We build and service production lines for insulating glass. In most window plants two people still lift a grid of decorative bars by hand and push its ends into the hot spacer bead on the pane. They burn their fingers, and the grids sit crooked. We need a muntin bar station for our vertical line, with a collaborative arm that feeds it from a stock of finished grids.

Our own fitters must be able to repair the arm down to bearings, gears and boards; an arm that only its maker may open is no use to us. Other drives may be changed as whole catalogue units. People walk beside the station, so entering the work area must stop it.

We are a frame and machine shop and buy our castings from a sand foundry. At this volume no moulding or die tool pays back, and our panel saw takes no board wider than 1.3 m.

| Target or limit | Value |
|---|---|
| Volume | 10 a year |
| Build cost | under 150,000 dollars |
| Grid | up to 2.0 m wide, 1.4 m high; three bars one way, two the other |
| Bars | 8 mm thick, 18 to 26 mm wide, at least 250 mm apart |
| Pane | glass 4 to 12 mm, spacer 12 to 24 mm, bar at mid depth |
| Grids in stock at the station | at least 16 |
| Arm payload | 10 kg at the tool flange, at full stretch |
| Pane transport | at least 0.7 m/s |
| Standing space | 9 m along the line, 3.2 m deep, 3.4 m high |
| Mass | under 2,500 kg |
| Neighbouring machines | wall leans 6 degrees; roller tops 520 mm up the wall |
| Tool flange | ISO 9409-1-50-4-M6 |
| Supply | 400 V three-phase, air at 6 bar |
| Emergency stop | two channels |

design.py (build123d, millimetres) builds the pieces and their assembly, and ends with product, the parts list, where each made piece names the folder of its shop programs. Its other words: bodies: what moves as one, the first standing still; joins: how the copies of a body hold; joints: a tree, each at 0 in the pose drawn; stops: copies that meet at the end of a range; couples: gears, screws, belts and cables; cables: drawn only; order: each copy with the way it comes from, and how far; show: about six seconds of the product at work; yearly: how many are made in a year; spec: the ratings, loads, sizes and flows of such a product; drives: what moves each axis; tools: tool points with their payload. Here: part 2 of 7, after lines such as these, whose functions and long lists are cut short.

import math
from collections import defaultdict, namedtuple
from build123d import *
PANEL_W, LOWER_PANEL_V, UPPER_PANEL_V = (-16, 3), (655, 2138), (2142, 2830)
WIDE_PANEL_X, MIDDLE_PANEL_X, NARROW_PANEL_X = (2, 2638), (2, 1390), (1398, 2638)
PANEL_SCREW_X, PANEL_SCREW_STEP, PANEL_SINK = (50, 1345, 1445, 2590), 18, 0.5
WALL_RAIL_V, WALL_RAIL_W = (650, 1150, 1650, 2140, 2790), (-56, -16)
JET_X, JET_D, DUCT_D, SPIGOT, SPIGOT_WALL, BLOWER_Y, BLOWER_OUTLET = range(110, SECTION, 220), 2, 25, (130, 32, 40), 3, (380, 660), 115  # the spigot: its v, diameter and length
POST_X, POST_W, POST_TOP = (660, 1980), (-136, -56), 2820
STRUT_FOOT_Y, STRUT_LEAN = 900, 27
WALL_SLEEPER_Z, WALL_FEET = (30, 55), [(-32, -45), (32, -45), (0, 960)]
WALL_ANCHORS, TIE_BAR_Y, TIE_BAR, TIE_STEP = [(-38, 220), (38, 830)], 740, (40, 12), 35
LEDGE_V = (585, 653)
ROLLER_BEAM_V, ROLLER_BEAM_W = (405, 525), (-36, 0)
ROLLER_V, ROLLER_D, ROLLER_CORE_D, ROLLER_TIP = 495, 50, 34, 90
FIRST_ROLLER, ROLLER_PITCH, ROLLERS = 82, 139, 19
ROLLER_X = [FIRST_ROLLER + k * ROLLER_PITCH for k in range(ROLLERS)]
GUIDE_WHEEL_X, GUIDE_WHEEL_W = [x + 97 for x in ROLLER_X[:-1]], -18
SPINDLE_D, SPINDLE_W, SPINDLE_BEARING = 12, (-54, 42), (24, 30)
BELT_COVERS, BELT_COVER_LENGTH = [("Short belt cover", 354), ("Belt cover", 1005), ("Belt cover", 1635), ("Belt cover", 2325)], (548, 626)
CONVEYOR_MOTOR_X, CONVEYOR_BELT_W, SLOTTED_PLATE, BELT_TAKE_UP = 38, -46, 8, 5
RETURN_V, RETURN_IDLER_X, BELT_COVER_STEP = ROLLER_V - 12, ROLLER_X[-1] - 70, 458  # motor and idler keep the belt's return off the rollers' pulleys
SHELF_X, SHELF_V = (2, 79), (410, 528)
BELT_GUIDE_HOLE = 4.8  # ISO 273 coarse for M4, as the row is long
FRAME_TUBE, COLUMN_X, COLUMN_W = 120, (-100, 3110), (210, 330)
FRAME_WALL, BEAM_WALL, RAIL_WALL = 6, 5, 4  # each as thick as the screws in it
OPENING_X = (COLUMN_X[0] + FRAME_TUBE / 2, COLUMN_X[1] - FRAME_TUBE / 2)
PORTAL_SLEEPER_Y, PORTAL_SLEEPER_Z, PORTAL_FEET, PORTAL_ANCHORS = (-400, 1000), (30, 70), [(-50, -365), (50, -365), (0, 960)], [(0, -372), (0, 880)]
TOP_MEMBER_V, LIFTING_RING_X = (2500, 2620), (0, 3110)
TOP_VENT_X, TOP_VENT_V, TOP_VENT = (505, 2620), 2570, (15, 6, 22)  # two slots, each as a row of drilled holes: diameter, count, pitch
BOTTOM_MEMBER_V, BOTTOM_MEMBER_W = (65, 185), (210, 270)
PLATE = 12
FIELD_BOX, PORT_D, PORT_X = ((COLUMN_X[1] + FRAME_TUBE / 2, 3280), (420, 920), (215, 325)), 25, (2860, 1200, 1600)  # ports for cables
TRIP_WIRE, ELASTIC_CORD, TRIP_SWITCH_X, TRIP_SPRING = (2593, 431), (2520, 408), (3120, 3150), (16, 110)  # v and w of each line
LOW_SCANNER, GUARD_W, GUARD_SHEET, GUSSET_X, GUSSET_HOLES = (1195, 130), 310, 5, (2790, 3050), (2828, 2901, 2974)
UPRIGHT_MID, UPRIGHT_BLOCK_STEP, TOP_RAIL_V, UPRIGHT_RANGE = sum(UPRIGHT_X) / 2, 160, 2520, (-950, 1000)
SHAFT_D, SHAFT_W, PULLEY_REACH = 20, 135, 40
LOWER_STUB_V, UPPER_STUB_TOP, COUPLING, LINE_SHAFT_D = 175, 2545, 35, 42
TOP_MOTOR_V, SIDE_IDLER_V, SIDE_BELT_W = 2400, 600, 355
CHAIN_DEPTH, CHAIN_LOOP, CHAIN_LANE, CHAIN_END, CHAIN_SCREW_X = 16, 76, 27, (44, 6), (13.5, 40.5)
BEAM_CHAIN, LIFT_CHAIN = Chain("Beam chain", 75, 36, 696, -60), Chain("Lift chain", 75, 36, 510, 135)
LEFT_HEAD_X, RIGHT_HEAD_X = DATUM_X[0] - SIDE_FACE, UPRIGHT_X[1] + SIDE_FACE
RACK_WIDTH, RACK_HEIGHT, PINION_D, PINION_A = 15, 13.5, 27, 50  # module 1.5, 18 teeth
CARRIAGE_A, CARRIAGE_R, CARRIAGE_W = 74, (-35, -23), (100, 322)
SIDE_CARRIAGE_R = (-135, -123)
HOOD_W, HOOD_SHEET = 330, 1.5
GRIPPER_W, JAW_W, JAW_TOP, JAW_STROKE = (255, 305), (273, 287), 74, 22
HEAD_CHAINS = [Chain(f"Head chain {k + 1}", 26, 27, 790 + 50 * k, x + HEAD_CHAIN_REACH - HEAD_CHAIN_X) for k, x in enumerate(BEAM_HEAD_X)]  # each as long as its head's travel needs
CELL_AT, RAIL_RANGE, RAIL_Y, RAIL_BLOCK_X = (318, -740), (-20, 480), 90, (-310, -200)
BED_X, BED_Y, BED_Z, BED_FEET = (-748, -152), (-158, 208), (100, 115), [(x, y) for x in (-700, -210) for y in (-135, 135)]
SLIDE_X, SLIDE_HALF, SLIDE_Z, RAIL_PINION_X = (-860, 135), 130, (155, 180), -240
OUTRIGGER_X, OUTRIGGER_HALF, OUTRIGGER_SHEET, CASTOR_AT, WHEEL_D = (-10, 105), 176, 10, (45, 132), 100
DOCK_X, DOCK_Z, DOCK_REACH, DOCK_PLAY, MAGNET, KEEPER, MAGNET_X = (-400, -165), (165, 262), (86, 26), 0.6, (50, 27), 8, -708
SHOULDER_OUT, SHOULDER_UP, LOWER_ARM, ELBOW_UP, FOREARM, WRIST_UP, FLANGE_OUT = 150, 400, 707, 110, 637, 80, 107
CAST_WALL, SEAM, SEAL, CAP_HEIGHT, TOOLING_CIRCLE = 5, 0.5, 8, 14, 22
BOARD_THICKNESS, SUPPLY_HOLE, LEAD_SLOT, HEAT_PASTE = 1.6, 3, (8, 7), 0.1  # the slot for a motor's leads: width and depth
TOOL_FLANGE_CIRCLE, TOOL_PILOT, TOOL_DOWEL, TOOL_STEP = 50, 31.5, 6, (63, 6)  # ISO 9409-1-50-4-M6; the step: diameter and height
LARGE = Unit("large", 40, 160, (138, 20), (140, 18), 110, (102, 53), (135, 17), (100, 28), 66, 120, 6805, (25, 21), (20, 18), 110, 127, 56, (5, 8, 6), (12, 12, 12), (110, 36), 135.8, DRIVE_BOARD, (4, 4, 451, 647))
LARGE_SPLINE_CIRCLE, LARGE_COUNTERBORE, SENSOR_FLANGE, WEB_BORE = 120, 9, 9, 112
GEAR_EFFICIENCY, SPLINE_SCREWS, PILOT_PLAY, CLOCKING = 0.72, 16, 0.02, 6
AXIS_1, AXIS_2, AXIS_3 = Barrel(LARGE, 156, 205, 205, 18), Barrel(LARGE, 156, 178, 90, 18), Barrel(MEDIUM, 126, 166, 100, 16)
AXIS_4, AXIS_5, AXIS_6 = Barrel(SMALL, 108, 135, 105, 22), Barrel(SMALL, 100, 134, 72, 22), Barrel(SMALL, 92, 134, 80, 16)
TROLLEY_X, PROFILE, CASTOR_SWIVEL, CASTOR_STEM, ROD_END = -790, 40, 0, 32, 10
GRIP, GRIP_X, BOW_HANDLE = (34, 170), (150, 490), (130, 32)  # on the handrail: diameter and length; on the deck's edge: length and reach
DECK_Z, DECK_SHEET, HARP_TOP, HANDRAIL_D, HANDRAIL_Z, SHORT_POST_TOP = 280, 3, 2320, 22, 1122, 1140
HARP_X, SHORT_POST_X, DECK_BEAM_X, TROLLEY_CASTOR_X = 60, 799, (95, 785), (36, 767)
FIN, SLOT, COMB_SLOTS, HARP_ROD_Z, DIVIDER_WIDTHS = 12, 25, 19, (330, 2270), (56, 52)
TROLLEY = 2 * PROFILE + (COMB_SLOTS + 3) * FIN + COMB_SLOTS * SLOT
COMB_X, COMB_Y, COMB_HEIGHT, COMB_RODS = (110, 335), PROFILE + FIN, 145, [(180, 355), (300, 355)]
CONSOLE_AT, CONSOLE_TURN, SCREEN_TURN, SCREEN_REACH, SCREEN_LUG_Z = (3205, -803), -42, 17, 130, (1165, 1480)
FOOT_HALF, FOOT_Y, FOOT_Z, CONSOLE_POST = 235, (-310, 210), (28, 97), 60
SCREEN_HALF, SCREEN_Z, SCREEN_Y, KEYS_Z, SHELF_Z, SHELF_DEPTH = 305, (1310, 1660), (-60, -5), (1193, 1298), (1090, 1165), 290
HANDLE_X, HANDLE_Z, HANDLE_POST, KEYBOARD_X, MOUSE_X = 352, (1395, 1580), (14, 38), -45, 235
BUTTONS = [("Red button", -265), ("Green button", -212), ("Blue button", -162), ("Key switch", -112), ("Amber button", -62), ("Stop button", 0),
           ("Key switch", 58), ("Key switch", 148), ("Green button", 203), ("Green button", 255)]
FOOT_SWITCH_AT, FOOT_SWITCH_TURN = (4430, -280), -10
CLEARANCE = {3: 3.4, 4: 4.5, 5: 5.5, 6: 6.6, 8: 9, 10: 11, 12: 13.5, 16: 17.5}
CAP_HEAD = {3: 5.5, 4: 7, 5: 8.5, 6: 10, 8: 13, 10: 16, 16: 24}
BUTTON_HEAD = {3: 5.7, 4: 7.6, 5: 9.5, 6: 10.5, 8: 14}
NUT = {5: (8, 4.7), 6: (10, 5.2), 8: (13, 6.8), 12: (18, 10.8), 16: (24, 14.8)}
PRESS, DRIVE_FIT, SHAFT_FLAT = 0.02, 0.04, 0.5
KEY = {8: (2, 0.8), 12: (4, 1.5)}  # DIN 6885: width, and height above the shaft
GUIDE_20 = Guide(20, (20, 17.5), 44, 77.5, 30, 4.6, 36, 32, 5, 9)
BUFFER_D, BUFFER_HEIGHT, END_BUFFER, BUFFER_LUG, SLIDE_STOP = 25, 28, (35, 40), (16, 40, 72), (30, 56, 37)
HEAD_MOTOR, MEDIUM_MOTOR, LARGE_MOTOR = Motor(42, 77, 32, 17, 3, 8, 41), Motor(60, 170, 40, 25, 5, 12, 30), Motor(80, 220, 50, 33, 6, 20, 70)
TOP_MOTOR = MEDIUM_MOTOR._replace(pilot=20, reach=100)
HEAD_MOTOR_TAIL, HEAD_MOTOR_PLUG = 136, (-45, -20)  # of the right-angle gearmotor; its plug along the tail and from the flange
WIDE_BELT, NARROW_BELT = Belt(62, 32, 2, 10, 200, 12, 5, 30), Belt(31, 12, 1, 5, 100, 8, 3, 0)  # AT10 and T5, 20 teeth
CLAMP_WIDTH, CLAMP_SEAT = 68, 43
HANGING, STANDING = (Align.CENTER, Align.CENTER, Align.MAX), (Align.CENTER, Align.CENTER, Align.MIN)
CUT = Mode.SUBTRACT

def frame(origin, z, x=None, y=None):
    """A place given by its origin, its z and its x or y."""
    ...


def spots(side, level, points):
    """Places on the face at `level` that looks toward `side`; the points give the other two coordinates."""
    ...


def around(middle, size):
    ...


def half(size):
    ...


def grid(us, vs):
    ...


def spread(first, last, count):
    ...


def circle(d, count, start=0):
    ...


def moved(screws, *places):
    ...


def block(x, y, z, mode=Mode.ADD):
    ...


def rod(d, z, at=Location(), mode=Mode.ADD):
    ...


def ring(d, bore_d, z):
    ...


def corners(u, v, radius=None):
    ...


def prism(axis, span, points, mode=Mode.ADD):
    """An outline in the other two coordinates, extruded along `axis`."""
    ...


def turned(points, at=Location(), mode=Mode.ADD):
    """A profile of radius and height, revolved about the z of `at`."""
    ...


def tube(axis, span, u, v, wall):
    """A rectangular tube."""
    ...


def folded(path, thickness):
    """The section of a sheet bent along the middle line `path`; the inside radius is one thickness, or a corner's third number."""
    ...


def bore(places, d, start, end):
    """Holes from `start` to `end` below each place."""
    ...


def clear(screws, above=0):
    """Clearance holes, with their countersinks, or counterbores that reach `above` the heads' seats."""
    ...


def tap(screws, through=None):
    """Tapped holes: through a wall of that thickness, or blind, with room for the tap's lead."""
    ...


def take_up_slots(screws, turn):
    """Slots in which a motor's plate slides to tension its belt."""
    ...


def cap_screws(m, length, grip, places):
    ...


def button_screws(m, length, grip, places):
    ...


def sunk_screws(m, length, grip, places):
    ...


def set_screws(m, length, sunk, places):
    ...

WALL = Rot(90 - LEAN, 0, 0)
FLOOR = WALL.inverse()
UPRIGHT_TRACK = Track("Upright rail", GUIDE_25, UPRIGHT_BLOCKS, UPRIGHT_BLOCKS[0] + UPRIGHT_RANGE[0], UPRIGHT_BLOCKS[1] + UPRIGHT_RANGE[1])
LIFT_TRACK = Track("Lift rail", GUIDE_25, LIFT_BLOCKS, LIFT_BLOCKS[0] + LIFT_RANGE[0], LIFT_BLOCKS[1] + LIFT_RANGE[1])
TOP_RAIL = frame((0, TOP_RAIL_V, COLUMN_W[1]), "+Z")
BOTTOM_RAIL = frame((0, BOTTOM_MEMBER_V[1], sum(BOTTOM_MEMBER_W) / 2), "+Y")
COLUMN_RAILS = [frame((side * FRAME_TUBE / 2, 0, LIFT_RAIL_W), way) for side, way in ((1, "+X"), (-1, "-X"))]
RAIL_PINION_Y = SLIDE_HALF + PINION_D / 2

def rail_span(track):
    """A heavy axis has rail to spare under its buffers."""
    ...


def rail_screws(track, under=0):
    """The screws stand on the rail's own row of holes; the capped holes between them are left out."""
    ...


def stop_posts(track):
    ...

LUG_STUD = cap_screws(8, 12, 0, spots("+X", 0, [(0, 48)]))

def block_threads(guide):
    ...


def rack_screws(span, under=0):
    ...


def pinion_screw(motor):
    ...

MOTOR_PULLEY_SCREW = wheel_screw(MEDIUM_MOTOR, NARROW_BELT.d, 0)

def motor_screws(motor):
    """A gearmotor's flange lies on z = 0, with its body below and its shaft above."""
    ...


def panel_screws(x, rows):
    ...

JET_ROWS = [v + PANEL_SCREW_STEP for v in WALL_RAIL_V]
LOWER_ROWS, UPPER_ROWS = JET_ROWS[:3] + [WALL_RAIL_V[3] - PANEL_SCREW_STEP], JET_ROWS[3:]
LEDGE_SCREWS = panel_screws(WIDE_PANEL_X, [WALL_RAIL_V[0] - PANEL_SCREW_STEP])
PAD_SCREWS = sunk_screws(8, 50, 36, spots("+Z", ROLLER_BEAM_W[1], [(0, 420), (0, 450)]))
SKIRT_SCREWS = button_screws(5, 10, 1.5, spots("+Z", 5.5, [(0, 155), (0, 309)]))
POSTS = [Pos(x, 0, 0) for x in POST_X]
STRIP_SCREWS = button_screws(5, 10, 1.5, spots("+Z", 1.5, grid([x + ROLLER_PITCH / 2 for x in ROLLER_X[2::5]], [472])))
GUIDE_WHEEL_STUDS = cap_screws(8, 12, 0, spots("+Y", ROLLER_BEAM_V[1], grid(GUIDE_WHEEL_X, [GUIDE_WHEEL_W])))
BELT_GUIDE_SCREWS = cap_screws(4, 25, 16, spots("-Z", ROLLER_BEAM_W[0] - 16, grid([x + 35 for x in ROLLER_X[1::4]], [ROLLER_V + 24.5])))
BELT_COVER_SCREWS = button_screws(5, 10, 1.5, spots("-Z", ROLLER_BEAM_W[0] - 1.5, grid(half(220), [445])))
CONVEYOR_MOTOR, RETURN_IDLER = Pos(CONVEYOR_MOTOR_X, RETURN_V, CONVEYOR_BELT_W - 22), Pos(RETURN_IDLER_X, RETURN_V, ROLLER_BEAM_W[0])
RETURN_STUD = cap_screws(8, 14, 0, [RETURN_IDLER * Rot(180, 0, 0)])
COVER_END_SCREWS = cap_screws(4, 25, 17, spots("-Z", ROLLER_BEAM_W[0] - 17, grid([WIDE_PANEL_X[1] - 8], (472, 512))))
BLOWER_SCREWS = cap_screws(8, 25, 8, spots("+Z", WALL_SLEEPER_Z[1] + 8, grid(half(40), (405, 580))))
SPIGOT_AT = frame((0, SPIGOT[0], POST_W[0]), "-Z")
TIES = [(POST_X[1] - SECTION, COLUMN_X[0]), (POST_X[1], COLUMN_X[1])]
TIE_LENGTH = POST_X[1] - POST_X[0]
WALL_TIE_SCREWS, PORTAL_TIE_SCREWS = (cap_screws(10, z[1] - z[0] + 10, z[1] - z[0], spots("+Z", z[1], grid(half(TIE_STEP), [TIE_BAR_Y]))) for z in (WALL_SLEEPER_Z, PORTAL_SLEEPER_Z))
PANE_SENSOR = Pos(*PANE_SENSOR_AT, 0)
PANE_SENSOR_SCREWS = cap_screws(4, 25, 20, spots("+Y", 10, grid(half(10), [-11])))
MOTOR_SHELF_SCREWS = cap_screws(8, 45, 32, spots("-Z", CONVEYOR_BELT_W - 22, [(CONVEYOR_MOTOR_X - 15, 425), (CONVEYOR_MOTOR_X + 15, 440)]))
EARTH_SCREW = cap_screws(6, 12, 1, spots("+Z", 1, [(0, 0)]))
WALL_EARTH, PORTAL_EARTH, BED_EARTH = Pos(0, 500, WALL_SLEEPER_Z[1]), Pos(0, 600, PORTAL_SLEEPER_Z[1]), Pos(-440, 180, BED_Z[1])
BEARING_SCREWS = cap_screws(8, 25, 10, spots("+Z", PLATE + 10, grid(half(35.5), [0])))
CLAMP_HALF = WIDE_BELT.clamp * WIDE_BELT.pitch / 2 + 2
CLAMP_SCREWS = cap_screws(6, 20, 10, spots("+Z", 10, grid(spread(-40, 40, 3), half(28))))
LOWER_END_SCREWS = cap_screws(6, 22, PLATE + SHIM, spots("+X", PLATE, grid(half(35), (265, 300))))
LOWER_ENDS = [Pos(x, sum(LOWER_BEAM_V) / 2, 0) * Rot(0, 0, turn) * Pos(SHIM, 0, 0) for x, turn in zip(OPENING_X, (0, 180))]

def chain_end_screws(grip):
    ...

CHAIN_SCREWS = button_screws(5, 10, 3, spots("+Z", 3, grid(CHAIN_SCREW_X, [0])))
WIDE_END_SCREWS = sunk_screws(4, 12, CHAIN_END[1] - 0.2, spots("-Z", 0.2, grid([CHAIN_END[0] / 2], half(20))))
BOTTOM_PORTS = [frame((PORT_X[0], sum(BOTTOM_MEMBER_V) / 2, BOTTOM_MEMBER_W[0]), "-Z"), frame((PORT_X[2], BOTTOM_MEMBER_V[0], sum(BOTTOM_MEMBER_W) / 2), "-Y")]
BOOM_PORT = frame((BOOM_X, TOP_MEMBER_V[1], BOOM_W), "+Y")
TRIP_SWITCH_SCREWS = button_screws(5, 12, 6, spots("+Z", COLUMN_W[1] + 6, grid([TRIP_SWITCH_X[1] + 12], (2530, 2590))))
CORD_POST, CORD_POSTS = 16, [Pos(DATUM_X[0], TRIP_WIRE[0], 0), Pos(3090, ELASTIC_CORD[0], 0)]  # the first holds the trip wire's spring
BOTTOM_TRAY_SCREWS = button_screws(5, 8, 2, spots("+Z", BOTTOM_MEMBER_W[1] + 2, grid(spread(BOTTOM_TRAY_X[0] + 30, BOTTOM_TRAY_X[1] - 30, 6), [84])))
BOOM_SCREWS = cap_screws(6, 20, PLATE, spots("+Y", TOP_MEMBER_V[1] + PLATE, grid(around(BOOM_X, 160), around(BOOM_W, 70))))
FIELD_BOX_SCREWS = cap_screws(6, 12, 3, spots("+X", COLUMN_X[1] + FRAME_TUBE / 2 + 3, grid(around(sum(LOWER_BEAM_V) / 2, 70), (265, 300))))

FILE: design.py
HOOD_SCREWS = button_screws(4, 10, HOOD_SHEET, [s for side, way in ((1, "+X"), (-1, "-X")) for s in spots(way, side * (CARRIAGE_A + HOOD_SHEET), [(sum(CARRIAGE_R) / 2, 295)])])
CHAIN_PLATE_SCREWS = button_screws(4, 10, 2, spots("+Z", CARRIAGE_W[1] + 2, grid(half(20), [sum(CARRIAGE_R) / 2])))
HEAD_BUFFER_STUD = cap_screws(6, 10, 0, spots("+X", CARRIAGE_A, [(sum(CARRIAGE_R) / 2, 165)]))
GLASS_SENSOR = Pos(70, 152, GRIPPER_W[0])
BELT_FINGER_R = RIGHT_HEAD_X - UPRIGHT_MID - NARROW_BELT.d / 2 - NARROW_BELT.thickness
BELT_FINGER_SCREWS = cap_screws(4, 25, PLATE, spots("-Y", SIDE_CARRIAGE_R[0], grid(half(29), [348])))
NARROW_CLAMP_FACE = frame((0, BELT_FINGER_R, SIDE_BELT_W + 1), "+Y")
NARROW_CLAMP_SCREWS = cap_screws(4, 16, 6, spots("+Y", BELT_FINGER_R + 6, grid(half(15), [341])))

# arm unit
CELL = Pos(*CELL_AT, 0)
BED_SCREW_GRIP = BED_Z[1] - BED_Z[0]
RAIL_MOTOR = frame((RAIL_PINION_X, RAIL_PINION_Y, SLIDE_Z[1] + 31), "-Z", x="+Y")
RAIL_MOTOR_POST_SCREWS = cap_screws(8, 110, SLIDE_Z[1] + 31 - BED_Z[1], spots("+Z", SLIDE_Z[1] + 31, grid(around(RAIL_PINION_X, 110), [182])))
OUTRIGGER_SCREWS = cap_screws(8, 25, OUTRIGGER_SHEET, spots("-Z", SLIDE_Z[0] - OUTRIGGER_SHEET, grid((15, 80), half(60))))
RIGID_CASTORS = [Pos(CASTOR_AT[0], y, SLIDE_Z[0] - OUTRIGGER_SHEET) for y in half(CASTOR_AT[1])]
RIGID_CASTOR_SCREWS = cap_screws(8, 12, 4, spots("-Z", -4, grid(half(40), half(32))))
PEDESTAL_SCREWS = cap_screws(10, 35, PLATE, spots("+Z", SLIDE_Z[1] + PLATE, grid(half(111), half(111))))
ARM_BASE_SCREWS = cap_screws(10, 35, 16, spots("+Z", 16, grid(half(82), half(82))))
ENCLOSURE_SCREWS = [button_screws(6, 14, 2, spots(way, y, grid((-480, -230), [sum(BED_Z) / 2]))) for way, y in (("-Y", BED_Y[0] - 2), ("+Y", BED_Y[1] + 2))]
DOCK_SCREWS = button_screws(5, 12, 5, spots("-Y", BED_Y[0] - 5, grid((-380, -265, -195), [215])))
CELL_GUARD, MAGNET_AT = frame((-620, BED_Y[0] - 2, 110), "-Y"), frame((MAGNET_X, BED_Y[0] - 2, DECK_Z - 1.5 * PROFILE), "-Y")
MAGNET_SCREW = button_screws(6, 14, 2, spots("-Z", -2, [(0, 0)]))
STOP_BOX = frame((0, 130, 690), "-X")
STOP_BOX_SCREWS = button_screws(5, 12, 5, spots("+Z", 3, grid(half(45), [0])))
BED_STOP = Pos(sum(RAIL_BLOCK_X) / 2, 0, BED_Z[1])
SLIDE_STOPS = [frame((BED_STOP.position.X + side * (SLIDE_STOP[0] + END_BUFFER[1]) - travel, 0, SLIDE_Z[0]), "-Z") for side, travel in zip((1, -1), RAIL_RANGE)]
STOP_SCREWS = cap_screws(8, 45, 28, spots("+Z", 28, grid([0], half(17))))
STOP_STUDS = cap_screws(8, 12, 0, spots("+X", SLIDE_STOP[0] / 2, [(0, 19)]) + spots("-X", -SLIDE_STOP[0] / 2, [(0, 19)]))
BASE_SOCKET = frame((-104, 0, 62), "-X")
ENCLOSURE_PORT_D, BACK_PORT, SIDE_PORT = 32, frame((-620, BED_Y[1] + 2, 300), "+Y"), frame((2, 150, 300), "+X")

# The seam of each axis, in the link that holds its unit and in the link that the unit's flange is screwed to.
SEAT_1 = SLEEVE_1 = frame((0, 0, AXIS_1.seam), "+Z")
SEAT_2, SLEEVE_2 = frame((SHOULDER_OUT, -AXIS_2.seam, SHOULDER_UP), "-Y"), frame((0, -AXIS_2.seam, 0), "-Y")
SEAT_3, SLEEVE_3 = frame((0, -AXIS_3.seam, 0), "-Y"), frame((0, -AXIS_3.seam, LOWER_ARM), "-Y")
SEAT_4, SLEEVE_4 = frame((AXIS_4.seam, 0, 0), "-X"), frame((AXIS_4.seam, 0, ELBOW_UP), "-X")
SEAT_5, SLEEVE_5 = frame((0, AXIS_5.seam, 0), "+Y"), frame((FOREARM, AXIS_5.seam, 0), "+Y")
SEAT_6, SLEEVE_6 = frame((AXIS_6.seam, 0, WRIST_UP), "+X"), frame((AXIS_6.seam, 0, 0), "+X")
TOOL_FACE = FLANGE_OUT - AXIS_6.seam
TOOL_SCREWS = cap_screws(6, 20, 14, spots("+Z", 14, circle(TOOL_FLANGE_CIRCLE, 4, 45)))
TOOL_DOWEL_AT = Pos(0, TOOL_FLANGE_CIRCLE / 2, 0)
TOOL_SET_SCREWS = set_screws(6, 16, 3.5, spots("+X", 32, [(0, 13)]) + spots("-X", -32, [(0, 13)]))
Levels = namedtuple("Levels", "bearing sensor shoulder spline motor floor stator plate brake back board")


def levels(unit):
    """Heights below the seam: the backs of bearing, sensor flange and housing flange, both faces of the circular spline,
    the fronts of the housing's floor, of stator, end plate and brake, the brake's back, the board."""
    bearing = -SEAL - unit.bearing[1]
    motor = bearing - unit.cup[1]
    floor = motor - unit.m[0] - 1
    plate = floor - unit.stator[1] - 14
    return Levels(bearing, bearing - 5, bearing - 9, motor + unit.spline[1], motor, floor, floor - 11, plate, plate - 8, plate - 22, plate - 34)


def seat_screws(unit):
    m, z = unit.m[0], levels(unit)
    return cap_screws(m, {3: 30, 4: 30, 5: 35}[m], -SEAL - m - z.shoulder, spots("+Z", -SEAL - m, circle(unit.seat_circle, unit.screws[0], 180 / unit.screws[0])))


def flange_screws(unit):
    m, z = unit.m[1], levels(unit)
    return cap_screws(m, {4: 30, 5: 35, 8: 45}[m], 4 - z.bearing, spots("+Z", 4, circle(unit.flange_circle, unit.screws[1])))


def spline_screws(unit):
    """Those of the large unit hold its motor housing too."""
    m, z = unit.m[0], levels(unit)
    if unit is LARGE:
        seat = z.plate + LARGE_COUNTERBORE
        return cap_screws(6, 65, z.spline - seat, spots("-Z", seat, circle(LARGE_SPLINE_CIRCLE, SPLINE_SCREWS, 180 / SPLINE_SCREWS)))
    return cap_screws(m, {3: 16, 4: 25}[m], unit.spline[1], spots("-Z", z.motor, circle(unit.tie_circle, SPLINE_SCREWS)))


def tie_bolts(unit):
    m, z = unit.m[0], levels(unit)
    return cap_screws(m, {3: 30, 4: 30, 5: 35}[m], z.plate - z.back, spots("-Z", z.back, circle(unit.tie_circle, 4, 45)))


def encoder_d(unit):
    return unit.shaft[0] + 13


def read_head_screws(unit):
    return sunk_screws(3, 10, 6.5, spots("-Z", levels(unit).back - 6.5, grid(half(7), [-encoder_d(unit) / 2 - 5])))


def sleeve_screws(barrel):
    """Radial screws through a link's sleeve into the output flange. The first stands out of step, so that the link goes on one way only."""
    unit, seat, count = barrel.unit, barrel.d / 2 - 0.4, barrel.unit.screws[2]
    grip = seat - unit.hub[0] / 2
    places = [Rot(0, 0, 360 * (k + 0.5 * (count % 4 == 0)) / count + CLOCKING * (k == 0)) * frame((seat, 0, unit.hub[1] / 2 + SEAM), "+X") for k in range(count)]
    return sunk_screws(unit.m[2], barrel.screw, grip, places)


def cover_screws(barrel):
    return cap_screws(3, 8, 3, spots("-Z", -barrel.length - 3, circle(barrel.d - 10, 3, 90)))


def board_posts(unit):
    return cap_screws(3, 5, 0, spots("-Z", levels(unit).back, circle(unit.board.circle, 3, 90)))


def board_screws(board):
    return button_screws(3, 6, BOARD_THICKNESS, spots("+Z", BOARD_THICKNESS, circle(board.circle, 3, 90)))


def board_place(unit):
    return frame((0, 0, levels(unit).board), "-Z", x="-X")


# trolley: screws bear on the floor of a slot and run into the core of the next profile
TROLLEY_FRAME = Pos(TROLLEY_X, CELL_AT[1] + BED_Y[0] - 2 - MAGNET[1] - KEEPER - TROLLEY, 0)
TROLLEY_ENDS = [PROFILE / 2, TROLLEY - PROFILE / 2]
DECK_BEAM_SCREWS = [cap_screws(8, 45, 28, spots(way, y, grid(DECK_BEAM_X, [DECK_Z - PROFILE / 2]))) for way, y in (("-Y", -8), ("+Y", 8))]
CASTOR_STEMS = cap_screws(12, 30, 0, spots("-Z", DECK_Z - 2 * PROFILE, grid(TROLLEY_CASTOR_X, [0])))  # the left ones stand further out, clear of the posts' screws
DOCKED_STEM = (CELL.inverse() * TROLLEY_FRAME * Pos(TROLLEY_CASTOR_X[1], TROLLEY_ENDS[1], 0)).position
KEEPER_AT = TROLLEY_FRAME.inverse() * CELL * MAGNET_AT * Pos(0, 0, MAGNET[1] + KEEPER) * Rot(180, 0, 0)
KEEPER_SCREW = sunk_screws(6, 18, KEEPER - 0.5, spots("+Z", KEEPER - 0.5, [(0, 0)]))
POST_SCREWS = cap_screws(8, 90, 68, spots("-Z", DECK_Z - 68, grid((HARP_X, SHORT_POST_X), [0])))
HARP_SCREWS = cap_screws(8, 90, 68, spots("+Z", HARP_TOP + 68, grid([HARP_X], TROLLEY_ENDS)))
HANDRAIL_SCREWS = [cap_screws(8, 45, 28, spots(way, x, [(PROFILE / 2, HANDRAIL_Z)])) for way, x in (("-X", HARP_X - 8), ("+X", SHORT_POST_X + 8))]
DECK_SCREWS = button_screws(6, 14, DECK_SHEET, spots("+Z", DECK_Z + DECK_SHEET, grid(DECK_BEAM_X, (120, 700))))
BOW_HANDLE_AT = frame((DECK_BEAM_X[1] + PROFILE / 2, TROLLEY / 2, DECK_Z - PROFILE / 2), "+X", y="+Y")
BOW_HANDLE_SCREWS = button_screws(6, 14, DECK_SHEET, spots("+Z", DECK_SHEET, grid([0], around(0, BOW_HANDLE[0] + 24))))
COMB_SCREW = cap_screws(6, 20, DECK_SHEET, spots("-Z", DECK_Z, [(COMB_X[1] - 25, SLOT / 2)]))
COMB_SCREW_SLOTS = (1, COMB_SLOTS - 2)
SLOT_Y = [COMB_Y + FIN + k * (FIN + SLOT) for k in range(COMB_SLOTS)]
COMB_SPAN, HARP_SPAN = (COMB_Y, SLOT_Y[-1] + SLOT + FIN), (0, TROLLEY)

# console
CONSOLE = Pos(*CONSOLE_AT, 0) * Rot(0, 0, CONSOLE_TURN)
FOOT_SWITCH = Pos(*FOOT_SWITCH_AT, 0) * Rot(0, 0, FOOT_SWITCH_TURN)
SCREEN = Pos(0, CONSOLE_POST / 2, 0) * Rot(0, 0, SCREEN_TURN) * Pos(0, -SCREEN_REACH, 0)
CONSOLE_FEET = cap_screws(6, 8, 0, spots("-Z", FOOT_Z[0], grid(half(FOOT_HALF - 30), (FOOT_Y[0] + 35, FOOT_Y[1] - 35))))
SCREEN_SCREWS = button_screws(5, 12, 5, spots("+Y", 0, grid(half(50), around(sum(SCREEN_Z) / 2, 100))))  # VESA 100
KEY_BOX_SCREWS = button_screws(4, 10, 5, spots("+Y", 0, grid(half(50), (KEYS_Z[0] + 13, KEYS_Z[1] - 13))))
SHELF_SCREWS = button_screws(5, 8, 2, spots("-Y", SCREEN_Y[1] - 2, grid(half(52), [SHELF_Z[1] - 35])))
HANDLE_SCREWS = cap_screws(6, 60, HANDLE_X + 4 - SCREEN_HALF, spots("+X", HANDLE_X + 4, grid([0], HANDLE_Z)))
HANDLES = [Pos(0, sum(SCREEN_Y) / 2, 0) * Rot(0, 0, turn) for turn in (0, 180)]
POST_PORTS = [frame((0, CONSOLE_POST, 66), "+Y"), frame((0, 0, sum(KEYS_Z) / 2), "-Y")]
SCREEN_PORT = frame((0, 0, sum(KEYS_Z) / 2), "+Y")
BUTTON_SPOTS = spots("-Y", SCREEN_Y[0], [(x, sum(KEYS_Z) / 2) for _, x in BUTTONS])


# ================================================================ standard parts
def hexagon(across_flats, z, mode=Mode.ADD):
    prism("Z", z, circle(across_flats / math.cos(math.pi / 6), 6), mode)


def make_cap_screw(m, length):
    with BuildPart() as screw:
        rod(m, (-length, 0))
        rod(CAP_HEAD[m], (0, m))
        hexagon(0.8 * m, (0.45 * m, m), CUT)
    return screw.part


def make_button_screw(m, length):
    r = BUTTON_HEAD[m] / 2
    with BuildPart() as screw:
        turned([(0, -length), (m / 2, -length), (m / 2, 0), (r, 0), (0.9 * r, 0.22 * m), (0.45 * r, 0.55 * m), (0, 0.55 * m)])
        hexagon(0.6 * m, (0.15 * m, m), CUT)
    return screw.part


def make_countersunk_screw(m, length):
    with BuildPart() as screw:
        turned([(0, -length), (m / 2, -length), (m / 2, -0.62 * m), (1.12 * m, 0), (0, 0)])
        hexagon(0.6 * m, (-0.4 * m, 0), CUT)
    return screw.part


def make_set_screw(m, length):
    with BuildPart() as screw:
        turned([(0, -length), (0.4 * m, -length), (m / 2, 0.1 * m - length), (m / 2, 0), (0, 0)])
        hexagon(m / 2, (-0.6 * m, 0), CUT)
    return screw.part


def make_nut(m):
    with BuildPart() as nut:
        hexagon(NUT[m][0], (0, NUT[m][1]))
        rod(m, (0, NUT[m][1]), mode=CUT)
    return nut.part


def make_ring(d, bore_d, length):
    """Bearing rings, seals, sleeves, spacers and tubes."""
    with BuildPart() as part:
        ring(d, bore_d, (0, length))
    return part.part


def make_bar(d, length):
    with BuildPart() as part:
        rod(d, (0, length))
    return part.part


def rod_length(stack):
    return stack[1] - stack[0] + 2 * ROD_END


def make_tie_rod(stack):
    with BuildPart() as part:
        rod(8, (-rod_length(stack), 0))
    return part.part


def make_earth_lug():
    with BuildPart() as lug:
        ring(12, CLEARANCE[6], (0, 1))
        block((5, 20), half(3), (0, 1))
        rod(6, (12, 22), frame((0, 0, 3.2), "+X"))
    return lug.part


def make_clinch_nut():
    with BuildPart() as nut:
        turned([(2, -1.9), (2.73, -1.9), (2.73, 0), (4, 0), (4, 2.5), (2, 2.5)])
    return nut.part


def make_levelling_foot(height):
    with BuildPart() as foot:
        turned([(0, 0), (25, 0), (25, 6), (12, 14), (8, 14), (8, height), (0, height)])
    return foot.part


def make_tube_plug(u, v, wall):
    with BuildPart() as plug:
        prism("Z", (0, 1.5), corners(around(0, u), around(0, v), 1.5 * wall))
        prism("Z", (-12, 0), corners(around(0, u - 2 * wall + 0.04), around(0, v - 2 * wall + 0.04), wall / 2))
    return plug.part


def make_buffer(d, height, studs):
    with BuildPart() as buffer:
        rod(d, (0, height))
        rod(studs.m, (-studs.length, 0))
    return buffer.part


def rail_section(guide, play=0):
    width, height = guide.rail[0] / 2 + play, guide.rail[1]
    side = [(width, 0), (width, 0.3 * height + play), (width - 2.5, 0.45 * height + play), (width - 2.5, 0.6 * height - play), (width, 0.75 * height - play), (width, height + play)]
    return side + [(-y, z) for y, z in reversed(side)]


def make_rail(track):
    with BuildPart() as rail:
        prism("X", rail_span(track), rail_section(track.guide))
        clear(rail_screws(track), 20)
    return rail.part


def make_ball_block(guide):
    with BuildPart() as part:
        block(around(0, guide.length), around(0, guide.block), (guide.lift, guide.height))
        prism("X", around(0, guide.length), rail_section(guide, 0.05), CUT)
        tap(block_threads(guide), guide.m + 4)
    return part.part


def make_rack(span):
    """Racks and pinions are drawn up to their pitch lines."""
    with BuildPart() as rack:
        block(span, around(0, RACK_HEIGHT), (0, RACK_WIDTH))
        clear(rack_screws(span), 10)
    return rack.part


def key(motor, z, play=0, mode=Mode.ADD):
    width, height = KEY[motor.shaft]
    block(around(0, width + play), (0, motor.shaft / 2 + height + 10 * play), z, mode)


def make_pinion(motor):
    z = (motor.reach - 15, motor.reach - 0.5)
    with BuildPart() as pinion:
        ring(PINION_D - 0.2, motor.shaft + 0.02, z)
        key(motor, z, 0.02, CUT)
        bore(pinion_screw(motor).spots, 4, -PINION_D / 2, 7)
    return pinion.part


def make_gearmotor(motor):
    """Flange, planetary gearbox, servo motor and the sockets of its two leads."""
    side, cut = motor.size / 2 - 1, motor.size * 0.3
    with BuildPart() as case:
        prism("Z", (-8, 0), corners(around(0, motor.size), around(0, motor.size), 3))
        rod(motor.size - 4, (-0.4 * motor.length, -8))
        prism("Z", (-motor.length, -0.4 * motor.length), [(side, cut - side), (side, side - cut), (side - cut, side), (cut - side, side), (-side, side - cut), (-side, cut - side), (cut - side, -side), (side - cut, -side)])
        block(around(0, 0.36 * motor.size), (-side - 0.2 * motor.size, -side), (-0.95 * motor.length, -0.65 * motor.length))
        rod(motor.pilot - 0.1, (0, motor.reach - 20 if motor is TOP_MOTOR else 3))
        rod(motor.shaft + 0.1, (-25, motor.reach), mode=CUT)
        clear(motor_screws(motor))
    return case.part


def make_angle_gearmotor():
    """Flange, planetary and bevel stages, coupling, servo motor and its plug."""
    motor, (plug_y, plug_z) = HEAD_MOTOR, HEAD_MOTOR_PLUG
    axis = motor.size / 2 - motor.length
    with BuildPart() as case:
        prism("Z", (-8, 0), corners(around(0, motor.size), around(0, motor.size), 3))
        rod(motor.size - 4, (-motor.length, -8))
        rod(26, (0, 28), frame((0, 0, axis), "-Y"))
        prism("Y", (-HEAD_MOTOR_TAIL, -28), corners(half(20), around(axis, 40), 5))
        block(half(8), around(plug_y, 16), (axis, plug_z - 6))
        rod(motor.pilot - 0.1, (0, 3))
        rod(motor.shaft + 0.1, (-25, motor.reach), mode=CUT)
        clear(motor_screws(motor))
    return case.part


def make_gearmotor_shaft(motor):
    with BuildPart() as shaft:
        rod(motor.shaft, (-24, motor.reach))
        if motor.shaft in KEY:
            key(motor, (motor.reach - 15, motor.reach - 1))
            block((motor.shaft / 2 - SHAFT_FLAT, motor.shaft), half(motor.shaft), (motor.reach - 20, motor.reach), CUT)
    return shaft.part


def make_hollow_gearmotor():
    with BuildPart() as case:
        add(make_gearmotor(LARGE_MOTOR))
        rod(34.1, (-55, 3), mode=CUT)
    return case.part

def make_hollow_output():
    with BuildPart() as output:
        rod(34, (-54, 12))
        rod(SHAFT_D + 0.02, (-50, 12), mode=CUT)
    return output.part


def make_belt(belt, distance):
    """A toothed belt from a pulley at the origin to one on +x, drawn closed and without its teeth."""
    with BuildPart() as part:
        with BuildSketch(Plane.XY.offset(-belt.width / 2)), Locations((distance / 2, 0)):
            SlotCenterToCenter(distance, belt.d + 2 * belt.thickness)
            SlotCenterToCenter(distance, belt.d, mode=CUT)
        extrude(amount=belt.width)
    return part.part


def make_conveyor_belt():
    """Round the motor, over the rollers and back under the idler; drawn without its teeth."""
    belt, wheels = NARROW_BELT, [(CONVEYOR_MOTOR_X, RETURN_V), (RETURN_IDLER_X, RETURN_V), (ROLLER_X[-1], ROLLER_V), (ROLLER_X[0], ROLLER_V)]
    with BuildPart() as part:
        for r, mode in ((belt.d / 2 + belt.thickness, Mode.ADD), (belt.d / 2, CUT)):
            with BuildSketch(Plane.XY.offset(CONVEYOR_BELT_W - belt.width / 2)):
                Polygon(*wheels, align=None)
                offset(amount=r)
            extrude(amount=belt.width, mode=mode)
    return part.part


def flanged_wheel(belt):
    r, width = belt.d / 2 - 0.05, belt.width / 2 + 0.5
    turned([(0, -width - 1.5), (r + 3, -width - 1.5), (r + 3, -width), (r, -width), (r, width), (r + 3, width), (r + 3, width + 1.5), (0, width + 1.5)])


def make_wide_pulley():
    """The nut of its keyless bush draws two cones together on the shaft."""
    with BuildPart() as pulley:
        flanged_wheel(WIDE_BELT)
        hexagon(38, (0, 34))
        rod(SHAFT_D + 0.02, (-18, 34), mode=CUT)
    return pulley.part


def make_narrow_pulley():
    with BuildPart() as pulley:
        flanged_wheel(NARROW_BELT)
        rod(SPINDLE_D, half(8), mode=CUT)
    return pulley.part


def make_motor_pulley():
    with BuildPart() as pulley:
        flanged_wheel(NARROW_BELT)
        rod(MEDIUM_MOTOR.shaft + 0.02, half(8), mode=CUT)
        key(MEDIUM_MOTOR, half(8), 0.02, CUT)
        bore(MOTOR_PULLEY_SCREW.spots, 4, -NARROW_BELT.d / 2, 7)
    return pulley.part


def make_idler_wheel(belt):
    with BuildPart() as wheel:
        flanged_wheel(belt)
        rod(belt.d / 2 + 0.1, half(belt.width), mode=CUT)
    return wheel.part


def make_idler_stud(belt, reach, m, thread, throw=0):
    """Its shoulder lies on z = 0 and its wheel `reach` below. An eccentric one is turned by its socket to tension the belt, and locked by its nut."""
    end = -reach - belt.width / 2 - 2
    with BuildPart() as part:
        rod(belt.d / 2, (end, 0))
        rod(m, (0, thread), Pos(0, throw, 0))
        hexagon(m - 2, (end, end + m), CUT)
    return part.part


def tooth_gaps(belt):
    """Where a clamp's gaps for the belt's teeth lie along it, the width of their floor, and its depth below the clamp's face."""
    return spread(*around(0, (belt.clamp - 1) * belt.pitch), belt.clamp), belt.gap, belt.thickness + belt.pitch / 4


def cut_tooth_gaps(belt, face):
    places, width, depth = tooth_gaps(belt)
    r = width / 2
    mouth = r + depth * math.tan(math.radians(belt.flank))
    for x in places:
        with BuildSketch(Plane(face * frame((x, belt.width / 2, 0), "-Y"))) as section:
            Polygon((-mouth, 0), (mouth, 0), (r, depth), (-r, depth), align=None)
        extrude(section.sketch, belt.width, mode=CUT)
        for y in around(0, belt.width):
            turned([(0, 0), (mouth, 0), (r, depth), (0, depth)], face * Pos(x, y, 0), CUT)


def make_wide_clamp():
    """Both ends of an open belt meet in it, with six teeth each."""
    with BuildPart() as clamp:
        block(half(CLAMP_HALF), around(0, CLAMP_WIDTH), (0, 10))
        block(half(CLAMP_HALF), around(0, CLAMP_SEAT), (0, WIDE_BELT.thickness), CUT)
        cut_tooth_gaps(WIDE_BELT, Location())
        clear(CLAMP_SCREWS)
    return clamp.part


def make_narrow_clamp():
    with BuildPart() as clamp:
        block(half(22), (BELT_FINGER_R, BELT_FINGER_R + 6), (335, 362))
        block(half(22), (BELT_FINGER_R, BELT_FINGER_R + NARROW_BELT.thickness), (SIDE_BELT_W - 6.2, 362), CUT)
        cut_tooth_gaps(NARROW_BELT, NARROW_CLAMP_FACE)
        clear(NARROW_CLAMP_SCREWS)
    return clamp.part


def make_flange_bearing():
    with BuildPart() as housing:
        prism("Z", (PLATE, PLATE + 10), [(-45, -8, 6), (0, -29, 26), (45, -8, 6), (45, 8, 6), (0, 29, 26), (-45, 8, 6)])
        rod(50, (PLATE, PLATE + 17))
        rod(30.1, (PLATE, PLATE + 17), mode=CUT)
        clear(BEARING_SCREWS)
    return housing.part


def make_bearing_insert():
    with BuildPart() as insert:
        ring(30, SHAFT_D + 0.02, (PLATE + 1, PLATE + 25))
    return insert.part


def make_coupling():
    """The bellows end of the line shaft; its slit hub clamps a stub shaft that comes from +z."""
    r = LINE_SHAFT_D / 2
    with BuildPart() as coupling:
        turned([(0, -COUPLING), (r, -COUPLING), (r, -12), (r - 3, -10), (r, -6), (r - 3, -2), (r, 2), (r, COUPLING), (0, COUPLING)])
        rod(SHAFT_D + 0.02, (0, COUPLING), mode=CUT)
        block((0, r), half(0.75), (12, COUPLING), CUT)
    return coupling.part


def make_chain(chain):
    _, width, link, loop, moving_end = chain
    r, inner, cheek = CHAIN_LOOP / 2, CHAIN_LOOP / 2 - CHAIN_DEPTH, 4 if width < CHAIN_LANE else 8
    band = [(0, 0), (loop, 0, r - 1), (loop, 2 * r, r - 1), (moving_end, 2 * r), (moving_end, 2 * r - CHAIN_DEPTH), (loop - CHAIN_DEPTH, 2 * r - CHAIN_DEPTH, inner - 1), (loop - CHAIN_DEPTH, CHAIN_DEPTH, inner - 1), (0, CHAIN_DEPTH)]
    links = lambda start: range(link * math.ceil((start + 10) / link), round(loop - r - 6), link)
    with BuildPart() as part:
        for side in half((width - cheek) / 2):
            prism("Y", around(side, cheek), band)
        block((0, sum(CHAIN_SCREW_X)), around(0, width), (0, 3 if chain in HEAD_CHAINS else 6))
        with Locations(*[(x, 0, 1) for x in links(sum(CHAIN_SCREW_X))], *[(x, 0, 2 * r - 1) for x in links(moving_end)]):
            Box(link / 2 - 1.5, width - cheek, 2)
        with Locations(*[Pos(loop - r, 0, r) * Rot(0, angle, 0) * Pos(r - 2, 0, 0) for angle in (-55, 0, 55)]):
            Box(2, width - cheek, 14)
        bore(CHAIN_SCREWS.spots, CLEARANCE[5] if chain in HEAD_CHAINS else 5, -3, 3)
    return part.part


def make_chain_end(chain):
    with BuildPart() as end:
        block((0, CHAIN_END[0]), around(0, chain.width), (0.2, CHAIN_END[1]))
        if chain is BEAM_CHAIN:
            clear(WIDE_END_SCREWS)
        else:
            tap(chain_end_screws(0), CHAIN_END[1])
    return end.part


# ================================================================ wall and conveyor
def above_sleeper(height):
    split(bisect_by=Plane(FLOOR * Pos(0, 0, height)), keep=Keep.TOP)


def make_wall_sleeper():
    with BuildPart() as sleeper:
        block(half(55), (-70, 1000), WALL_SLEEPER_Z)
        bore(spots("+Z", WALL_SLEEPER_Z[1], WALL_FEET), 16, 0, 25)
        bore(spots("+Z", WALL_SLEEPER_Z[1], WALL_ANCHORS), CLEARANCE[12], 0, 25)
        clear(WALL_TIE_SCREWS)
        tap(moved(EARTH_SCREW, WALL_EARTH))
        tap(BLOWER_SCREWS, 25)
    return sleeper.part


def make_wall_post():
    with BuildPart() as post:
        tube("Y", (0, POST_TOP), half(30), POST_W, 4)
        above_sleeper(WALL_SLEEPER_Z[1])
        bore(spots("+Z", POST_W[1], grid([0], WALL_RAIL_V)) + [SPIGOT_AT], DUCT_D, 0, RAIL_WALL)
    return post.part


def make_hose_spigot():
    with BuildPart() as spigot:
        ring(SPIGOT[1], SPIGOT[1] - 2 * SPIGOT_WALL, (0, SPIGOT[2]))
    return spigot.part


def make_tie_bar():
    with BuildPart() as bar:
        block((-TIE_STEP - 20, TIE_LENGTH + TIE_STEP + 20), around(TIE_BAR_Y, TIE_BAR[0]), (WALL_SLEEPER_Z[0] - TIE_BAR[1], WALL_SLEEPER_Z[0]))
        tap(moved(WALL_TIE_SCREWS, *[Pos(x, 0, 0) for x in (0, TIE_LENGTH, *[portal - start for start, portal in TIES])]), TIE_BAR[1])
    return bar.part


def make_blower():
    """Foot, silencer with two outlets, motor and side channel."""
    (front, rear), floor, along = BLOWER_Y, WALL_SLEEPER_Z[1], frame((0, 0, 195), "+Y")
    with BuildPart() as blower:
        block(half(50), (front + 10, rear - 60), (floor, floor + 8))
        block(half(28), (front, rear - 50), (floor + 8, 145))
        for d, y in ((130, (front + 50, rear - 100)), (56, (rear - 100, rear - 60)), (240, (rear - 60, rear))):
            rod(d, y, along)
        for outlet in (frame((0, front, BLOWER_OUTLET), "-Y"), frame((28, front + 75, BLOWER_OUTLET), "+X")):
            rod(SPIGOT[1], (0, SPIGOT[2]), outlet)
            rod(DUCT_D, (0, SPIGOT[2]), outlet, CUT)
        clear(BLOWER_SCREWS)
    return blower.part


STRUT = Pos(0, STRUT_FOOT_Y, WALL_SLEEPER_Z[1]) * Rot(STRUT_LEAN, 0, 0)


def make_wall_strut():
    with BuildPart() as strut:
        tube("Z", (-50, 1600), half(20), half(20), 3)
        split(bisect_by=Plane(STRUT.inverse() * Pos(0, 0, WALL_SLEEPER_Z[1])), keep=Keep.TOP)
        split(bisect_by=Plane(STRUT.inverse() * WALL * Pos(0, 0, POST_W[0])), keep=Keep.BOTTOM)
        bore(spots("+X", 20, [(0, 200)]), 6.5, 0, 3)  # vent
    return strut.part


def make_wall_rail():
    with BuildPart() as rail:
        tube("X", WIDE_PANEL_X, half(30), WALL_RAIL_W, RAIL_WALL)
        bore(spots("+Z", WALL_RAIL_W[1], grid(PANEL_SCREW_X, half(PANEL_SCREW_STEP))), 4, 0, RAIL_WALL)
        bore(spots("+Z", WALL_RAIL_W[1], grid(JET_X, [PANEL_SCREW_STEP])), JET_D, 0, RAIL_WALL)
        bore(spots("-Z", WALL_RAIL_W[0], grid(POST_X, [0])), DUCT_D, 0, RAIL_WALL)
    return rail.part


def make_wall_panel(x, v):
    with BuildPart() as panel:
        block(x, v, PANEL_W)
        clear(panel_screws(x, LOWER_ROWS if v == LOWER_PANEL_V else UPPER_ROWS), PANEL_SINK)
        jets = [(a, b) for a, b in grid(JET_X, JET_ROWS) if x[0] < a < x[1] and v[0] < b < v[1]]
        bore(spots("+Z", PANEL_W[1], jets), CLEARANCE[4], 0, PANEL_W[1] - PANEL_W[0])
    return panel.part


def make_ledge():
    with BuildPart() as ledge:
        block(WIDE_PANEL_X, LEDGE_V, PANEL_W)
        clear(LEDGE_SCREWS, PANEL_SINK)
    return ledge.part


def make_beam_pad():
    with BuildPart() as pad:
        block(half(30), (402, BELT_COVER_STEP + 4), (POST_W[1], ROLLER_BEAM_W[0]))
        tap(PAD_SCREWS, 20)
    return pad.part


def make_skirt_lug():
    with BuildPart() as lug:
        tube("Y", (140, 324), half(20), (POST_W[1], 4), BEAM_WALL)
        tap(SKIRT_SCREWS, BEAM_WALL)
    return lug.part


def make_skirt():
    with BuildPart() as skirt:
        prism("X", WIDE_PANEL_X, folded([(403, -30), (403, -7.25, 4), (345, -7.25, 6), (333, 4.75, 6), (137, 4.75, 6), (125, 16.75, 6), (80, 16.75)], 1.5))
        clear(moved(SKIRT_SCREWS, *POSTS))
    return skirt.part


def make_roller_beam():
    with BuildPart() as beam:
        block(WIDE_PANEL_X, ROLLER_BEAM_V, ROLLER_BEAM_W)
        bore(spots("+Z", 0, grid(ROLLER_X, [ROLLER_V])), SPINDLE_BEARING[0], 0, 36)
        clear(moved(PAD_SCREWS, *POSTS))
        for screws in (GUIDE_WHEEL_STUDS, STRIP_SCREWS, BELT_GUIDE_SCREWS, MOTOR_SHELF_SCREWS, RETURN_STUD, COVER_END_SCREWS, moved(PANE_SENSOR_SCREWS, PANE_SENSOR),
                       moved(BELT_COVER_SCREWS, *[Pos(x, 0, 0) for _, x in BELT_COVERS])):
            tap(screws)
    return beam.part


def make_guide_strip():
    with BuildPart() as strip:
        block(WIDE_PANEL_X, (462, LEDGE_V[0] - 2), (0, 1.5))
        bore(spots("+Z", 1.5, grid(ROLLER_X, [ROLLER_V])), 26, 0, 1.5)
        bore([PANE_SENSOR], 14, -1.5, 0)
        with Locations(*[(x, ROLLER_BEAM_V[1] + 24, 0) for x in GUIDE_WHEEL_X]):
            Box(42, 44, 4, mode=CUT)
        with Locations(*[(x + ROLLER_PITCH / 2, ROLLER_V + 20, 0) for x in ROLLER_X[:-1]]):
            Box(80, 8, 4, mode=CUT)
        clear(STRIP_SCREWS)
    return strip.part


def make_guide_wheel():
    with BuildPart() as wheel:
        turned([(0, -12), (4, -12), (4, 0), (9, 0), (9, 5), (20, 5), (22, 9), (22, 39), (20, 43), (0, 43)])
    return wheel.part


def make_roller_core():
    """Knurled under the tread."""
    r, seat = ROLLER_CORE_D / 2, SPINDLE_D / 2
    with BuildPart() as core:
        turned([(seat + 0.5, 3), (r - 1, 3), (r, 4), (r, ROLLER_TIP - 3), (r - 1, ROLLER_TIP - 2), (7, ROLLER_TIP - 2), (7, ROLLER_TIP), (0, ROLLER_TIP), (0, 44), (seat, 44), (seat, 3.5)])
    return core.part


def make_pane_sensor():
    """Looks through the guide strip, 15 above the pane's lower edge."""
    with BuildPart() as sensor:
        block(half(16), half(10), (-20, -2))
        clear(PANE_SENSOR_SCREWS)
    return sensor.part


def make_belt_guide():
    """Its tongue runs between the pulleys' flanges, 0.2 over the belt's back, so that no tooth can climb out."""
    v, (back, front) = ROLLER_V + NARROW_BELT.d / 2 + NARROW_BELT.thickness + 0.2, around(CONVEYOR_BELT_W, NARROW_BELT.width)
    with BuildPart() as guide:
        prism("X", (ROLLER_X[0] - 2, ROLLER_X[-1] + 10), [(v, back), (v, front), (v + 3, front), (v + 3, ROLLER_BEAM_W[0]), (ROLLER_BEAM_V[1], ROLLER_BEAM_W[0]), (ROLLER_BEAM_V[1], back)])
        bore(BELT_GUIDE_SCREWS.spots, BELT_GUIDE_HOLE, 0, BELT_GUIDE_SCREWS.grip)
    return guide.part


def make_belt_cover(length):
    """Keeps fingers out of the belt behind the wall, from post to post."""
    foot, back, top = ROLLER_BEAM_W[0] - 0.75, CONVEYOR_BELT_W - 14, ROLLER_BEAM_V[1] + 2
    with BuildPart() as cover:
        prism("X", around(0, length), folded([(432, foot), (BELT_COVER_STEP, foot), (BELT_COVER_STEP, back), (top, back), (top, foot - 2)], 1.5))
        clear(BELT_COVER_SCREWS)
    return cover.part


def make_motor_shelf():
    with BuildPart() as shelf:
        prism("Z", (CONVEYOR_BELT_W - 22, CONVEYOR_BELT_W - 22 + SLOTTED_PLATE), corners(SHELF_X, SHELF_V, 6))
        rod(MEDIUM_MOTOR.pilot + 0.5, (0, SLOTTED_PLATE), CONVEYOR_MOTOR, CUT)
        tap(moved(motor_screws(MEDIUM_MOTOR), CONVEYOR_MOTOR), SLOTTED_PLATE)
        take_up_slots(MOTOR_SHELF_SCREWS, 0)
    return shelf.part


def make_shelf_spacer():
    """Closes the motor's pulley in from above, from below and from the end."""
    (x0, x1), (v0, v1), room = SHELF_X, SHELF_V, (BELT_COVER_STEP + 2, ROLLER_V + 21)
    with BuildPart() as spacer:
        prism("Z", (CONVEYOR_MOTOR.position.Z + SLOTTED_PLATE, ROLLER_BEAM_W[0]), [(x0, v0, 6), (x1, v0, 6), (x1, room[0]), (x0 + 11, room[0], 10), (x0 + 11, room[1], 10), (x1, room[1]), (x1, v1, 6), (x0, v1, 6)])
        clear(MOTOR_SHELF_SCREWS)
    return spacer.part


def make_cover_end():
    with BuildPart() as end:
        block(around(WIDE_PANEL_X[1] - 8, 15), (BELT_COVER_STEP + 3, ROLLER_BEAM_V[1] - 1), (ROLLER_BEAM_W[0] - 22, ROLLER_BEAM_W[0]))
        clear(COVER_END_SCREWS, 5)
    return end.part


# ================================================================ portal
def tap_track(track, rail, wall, under=0):
    tap(moved(rail_screws(track, under), rail), wall)
    if track.guide is GUIDE_20 and not under:
        tap(moved(stop_posts(track), rail), wall)


def make_buffer_lug():
    with BuildPart() as lug:
        block((-BUFFER_LUG[0], 0), around(0, BUFFER_LUG[1]), (0, BUFFER_LUG[2]))
        tap(LUG_STUD, BUFFER_LUG[0])
    return lug.part


def make_portal_sleeper():
    with BuildPart() as sleeper:
        block(half(75), PORTAL_SLEEPER_Y, PORTAL_SLEEPER_Z)
        bore(spots("+Z", PORTAL_SLEEPER_Z[1], PORTAL_ANCHORS), CLEARANCE[12], 0, 40)
        clear(PORTAL_TIE_SCREWS)
        bore(spots("+Z", PORTAL_SLEEPER_Z[1], PORTAL_FEET), 16, 0, 40)
        tap(moved(EARTH_SCREW, PORTAL_EARTH))
    return sleeper.part


def make_column():
    """Tapped on both sides, so that one column serves left and right."""
    with BuildPart() as column:
        tube("Y", (0, TOP_MEMBER_V[0]), around(0, FRAME_TUBE), COLUMN_W, FRAME_WALL)
        above_sleeper(PORTAL_SLEEPER_Z[1])
        for rail, end, x in zip(COLUMN_RAILS, LOWER_ENDS, COLUMN_X):
            tap_track(LIFT_TRACK, rail, FRAME_WALL)
            tap(moved(LOWER_END_SCREWS, Pos(-x, 0, 0) * end), FRAME_WALL)
    return column.part


def make_top_member():
    with BuildPart() as member:
        tube("X", (COLUMN_X[0] - 70, COLUMN_X[1] + 70), TOP_MEMBER_V, COLUMN_W, FRAME_WALL)
        tap_track(UPRIGHT_TRACK, TOP_RAIL, FRAME_WALL)
        tap(BOOM_SCREWS, FRAME_WALL)
        tap(TRIP_SWITCH_SCREWS, FRAME_WALL)
        bore([BOOM_PORT], PORT_D, 0, FRAME_WALL)
        with Locations(*[(x, TOP_VENT_V, COLUMN_W[1]) for x in TOP_VENT_X]), GridLocations(TOP_VENT[2], 0, TOP_VENT[1], 1):
            Cylinder(TOP_VENT[0] / 2, FRAME_WALL, align=HANGING, mode=CUT)
    return member.part


def make_bottom_member():
    with BuildPart() as member:
        tube("X", OPENING_X, BOTTOM_MEMBER_V, BOTTOM_MEMBER_W, FRAME_WALL)
        tap_track(UPRIGHT_TRACK, BOTTOM_RAIL, FRAME_WALL)
        tap(BOTTOM_TRAY_SCREWS, FRAME_WALL)
        bore(BOTTOM_PORTS, PORT_D, 0, FRAME_WALL)
    return member.part


def make_gusset():
    w = BOTTOM_MEMBER_W[1]
    with BuildPart() as gusset:
        prism("Z", (w, w + 6), corners(GUSSET_X, (BOTTOM_MEMBER_V[1] - 25, 255), 6))
        bore(spots("+Z", w + 6, grid(GUSSET_HOLES, [220])), 50, 0, 6)
    return gusset.part


def make_field_box():
    """Terminals and the valves of the heads; the cabinet's cables and the air line plug in at its back."""
    x = FIELD_BOX[0][0]
    with BuildPart() as box:
        block((x, x + 3), (300, 430), FIELD_BOX[2])
        block(*FIELD_BOX)
        for d, length, v in ((56, 70, 840), (24, 45, 740)):
            rod(d, (0, length), frame((x + 65, v, FIELD_BOX[2][0]), "-Z"))
        clear(FIELD_BOX_SCREWS)
    return box.part


def make_trip_switch():
    v = (TRIP_WIRE[0] - 85, TRIP_WIRE[0] + 15)
    with BuildPart() as switch:
        block((TRIP_SWITCH_X[0], TRIP_SWITCH_X[1] + 22), v, (COLUMN_W[1], COLUMN_W[1] + 6))
        block(TRIP_SWITCH_X, v, (COLUMN_W[1], TRIP_WIRE[1] + 10))
        clear(TRIP_SWITCH_SCREWS)
    return switch.part


def make_cord_post():
    with BuildPart() as post:
        block((0, CORD_POST), half(10), (COLUMN_W[1], TRIP_WIRE[1] + 10))
        bore(spots("-X", 0, grid([0], (ELASTIC_CORD[1], TRIP_WIRE[1]))), 6, 0, CORD_POST)
    return post.part
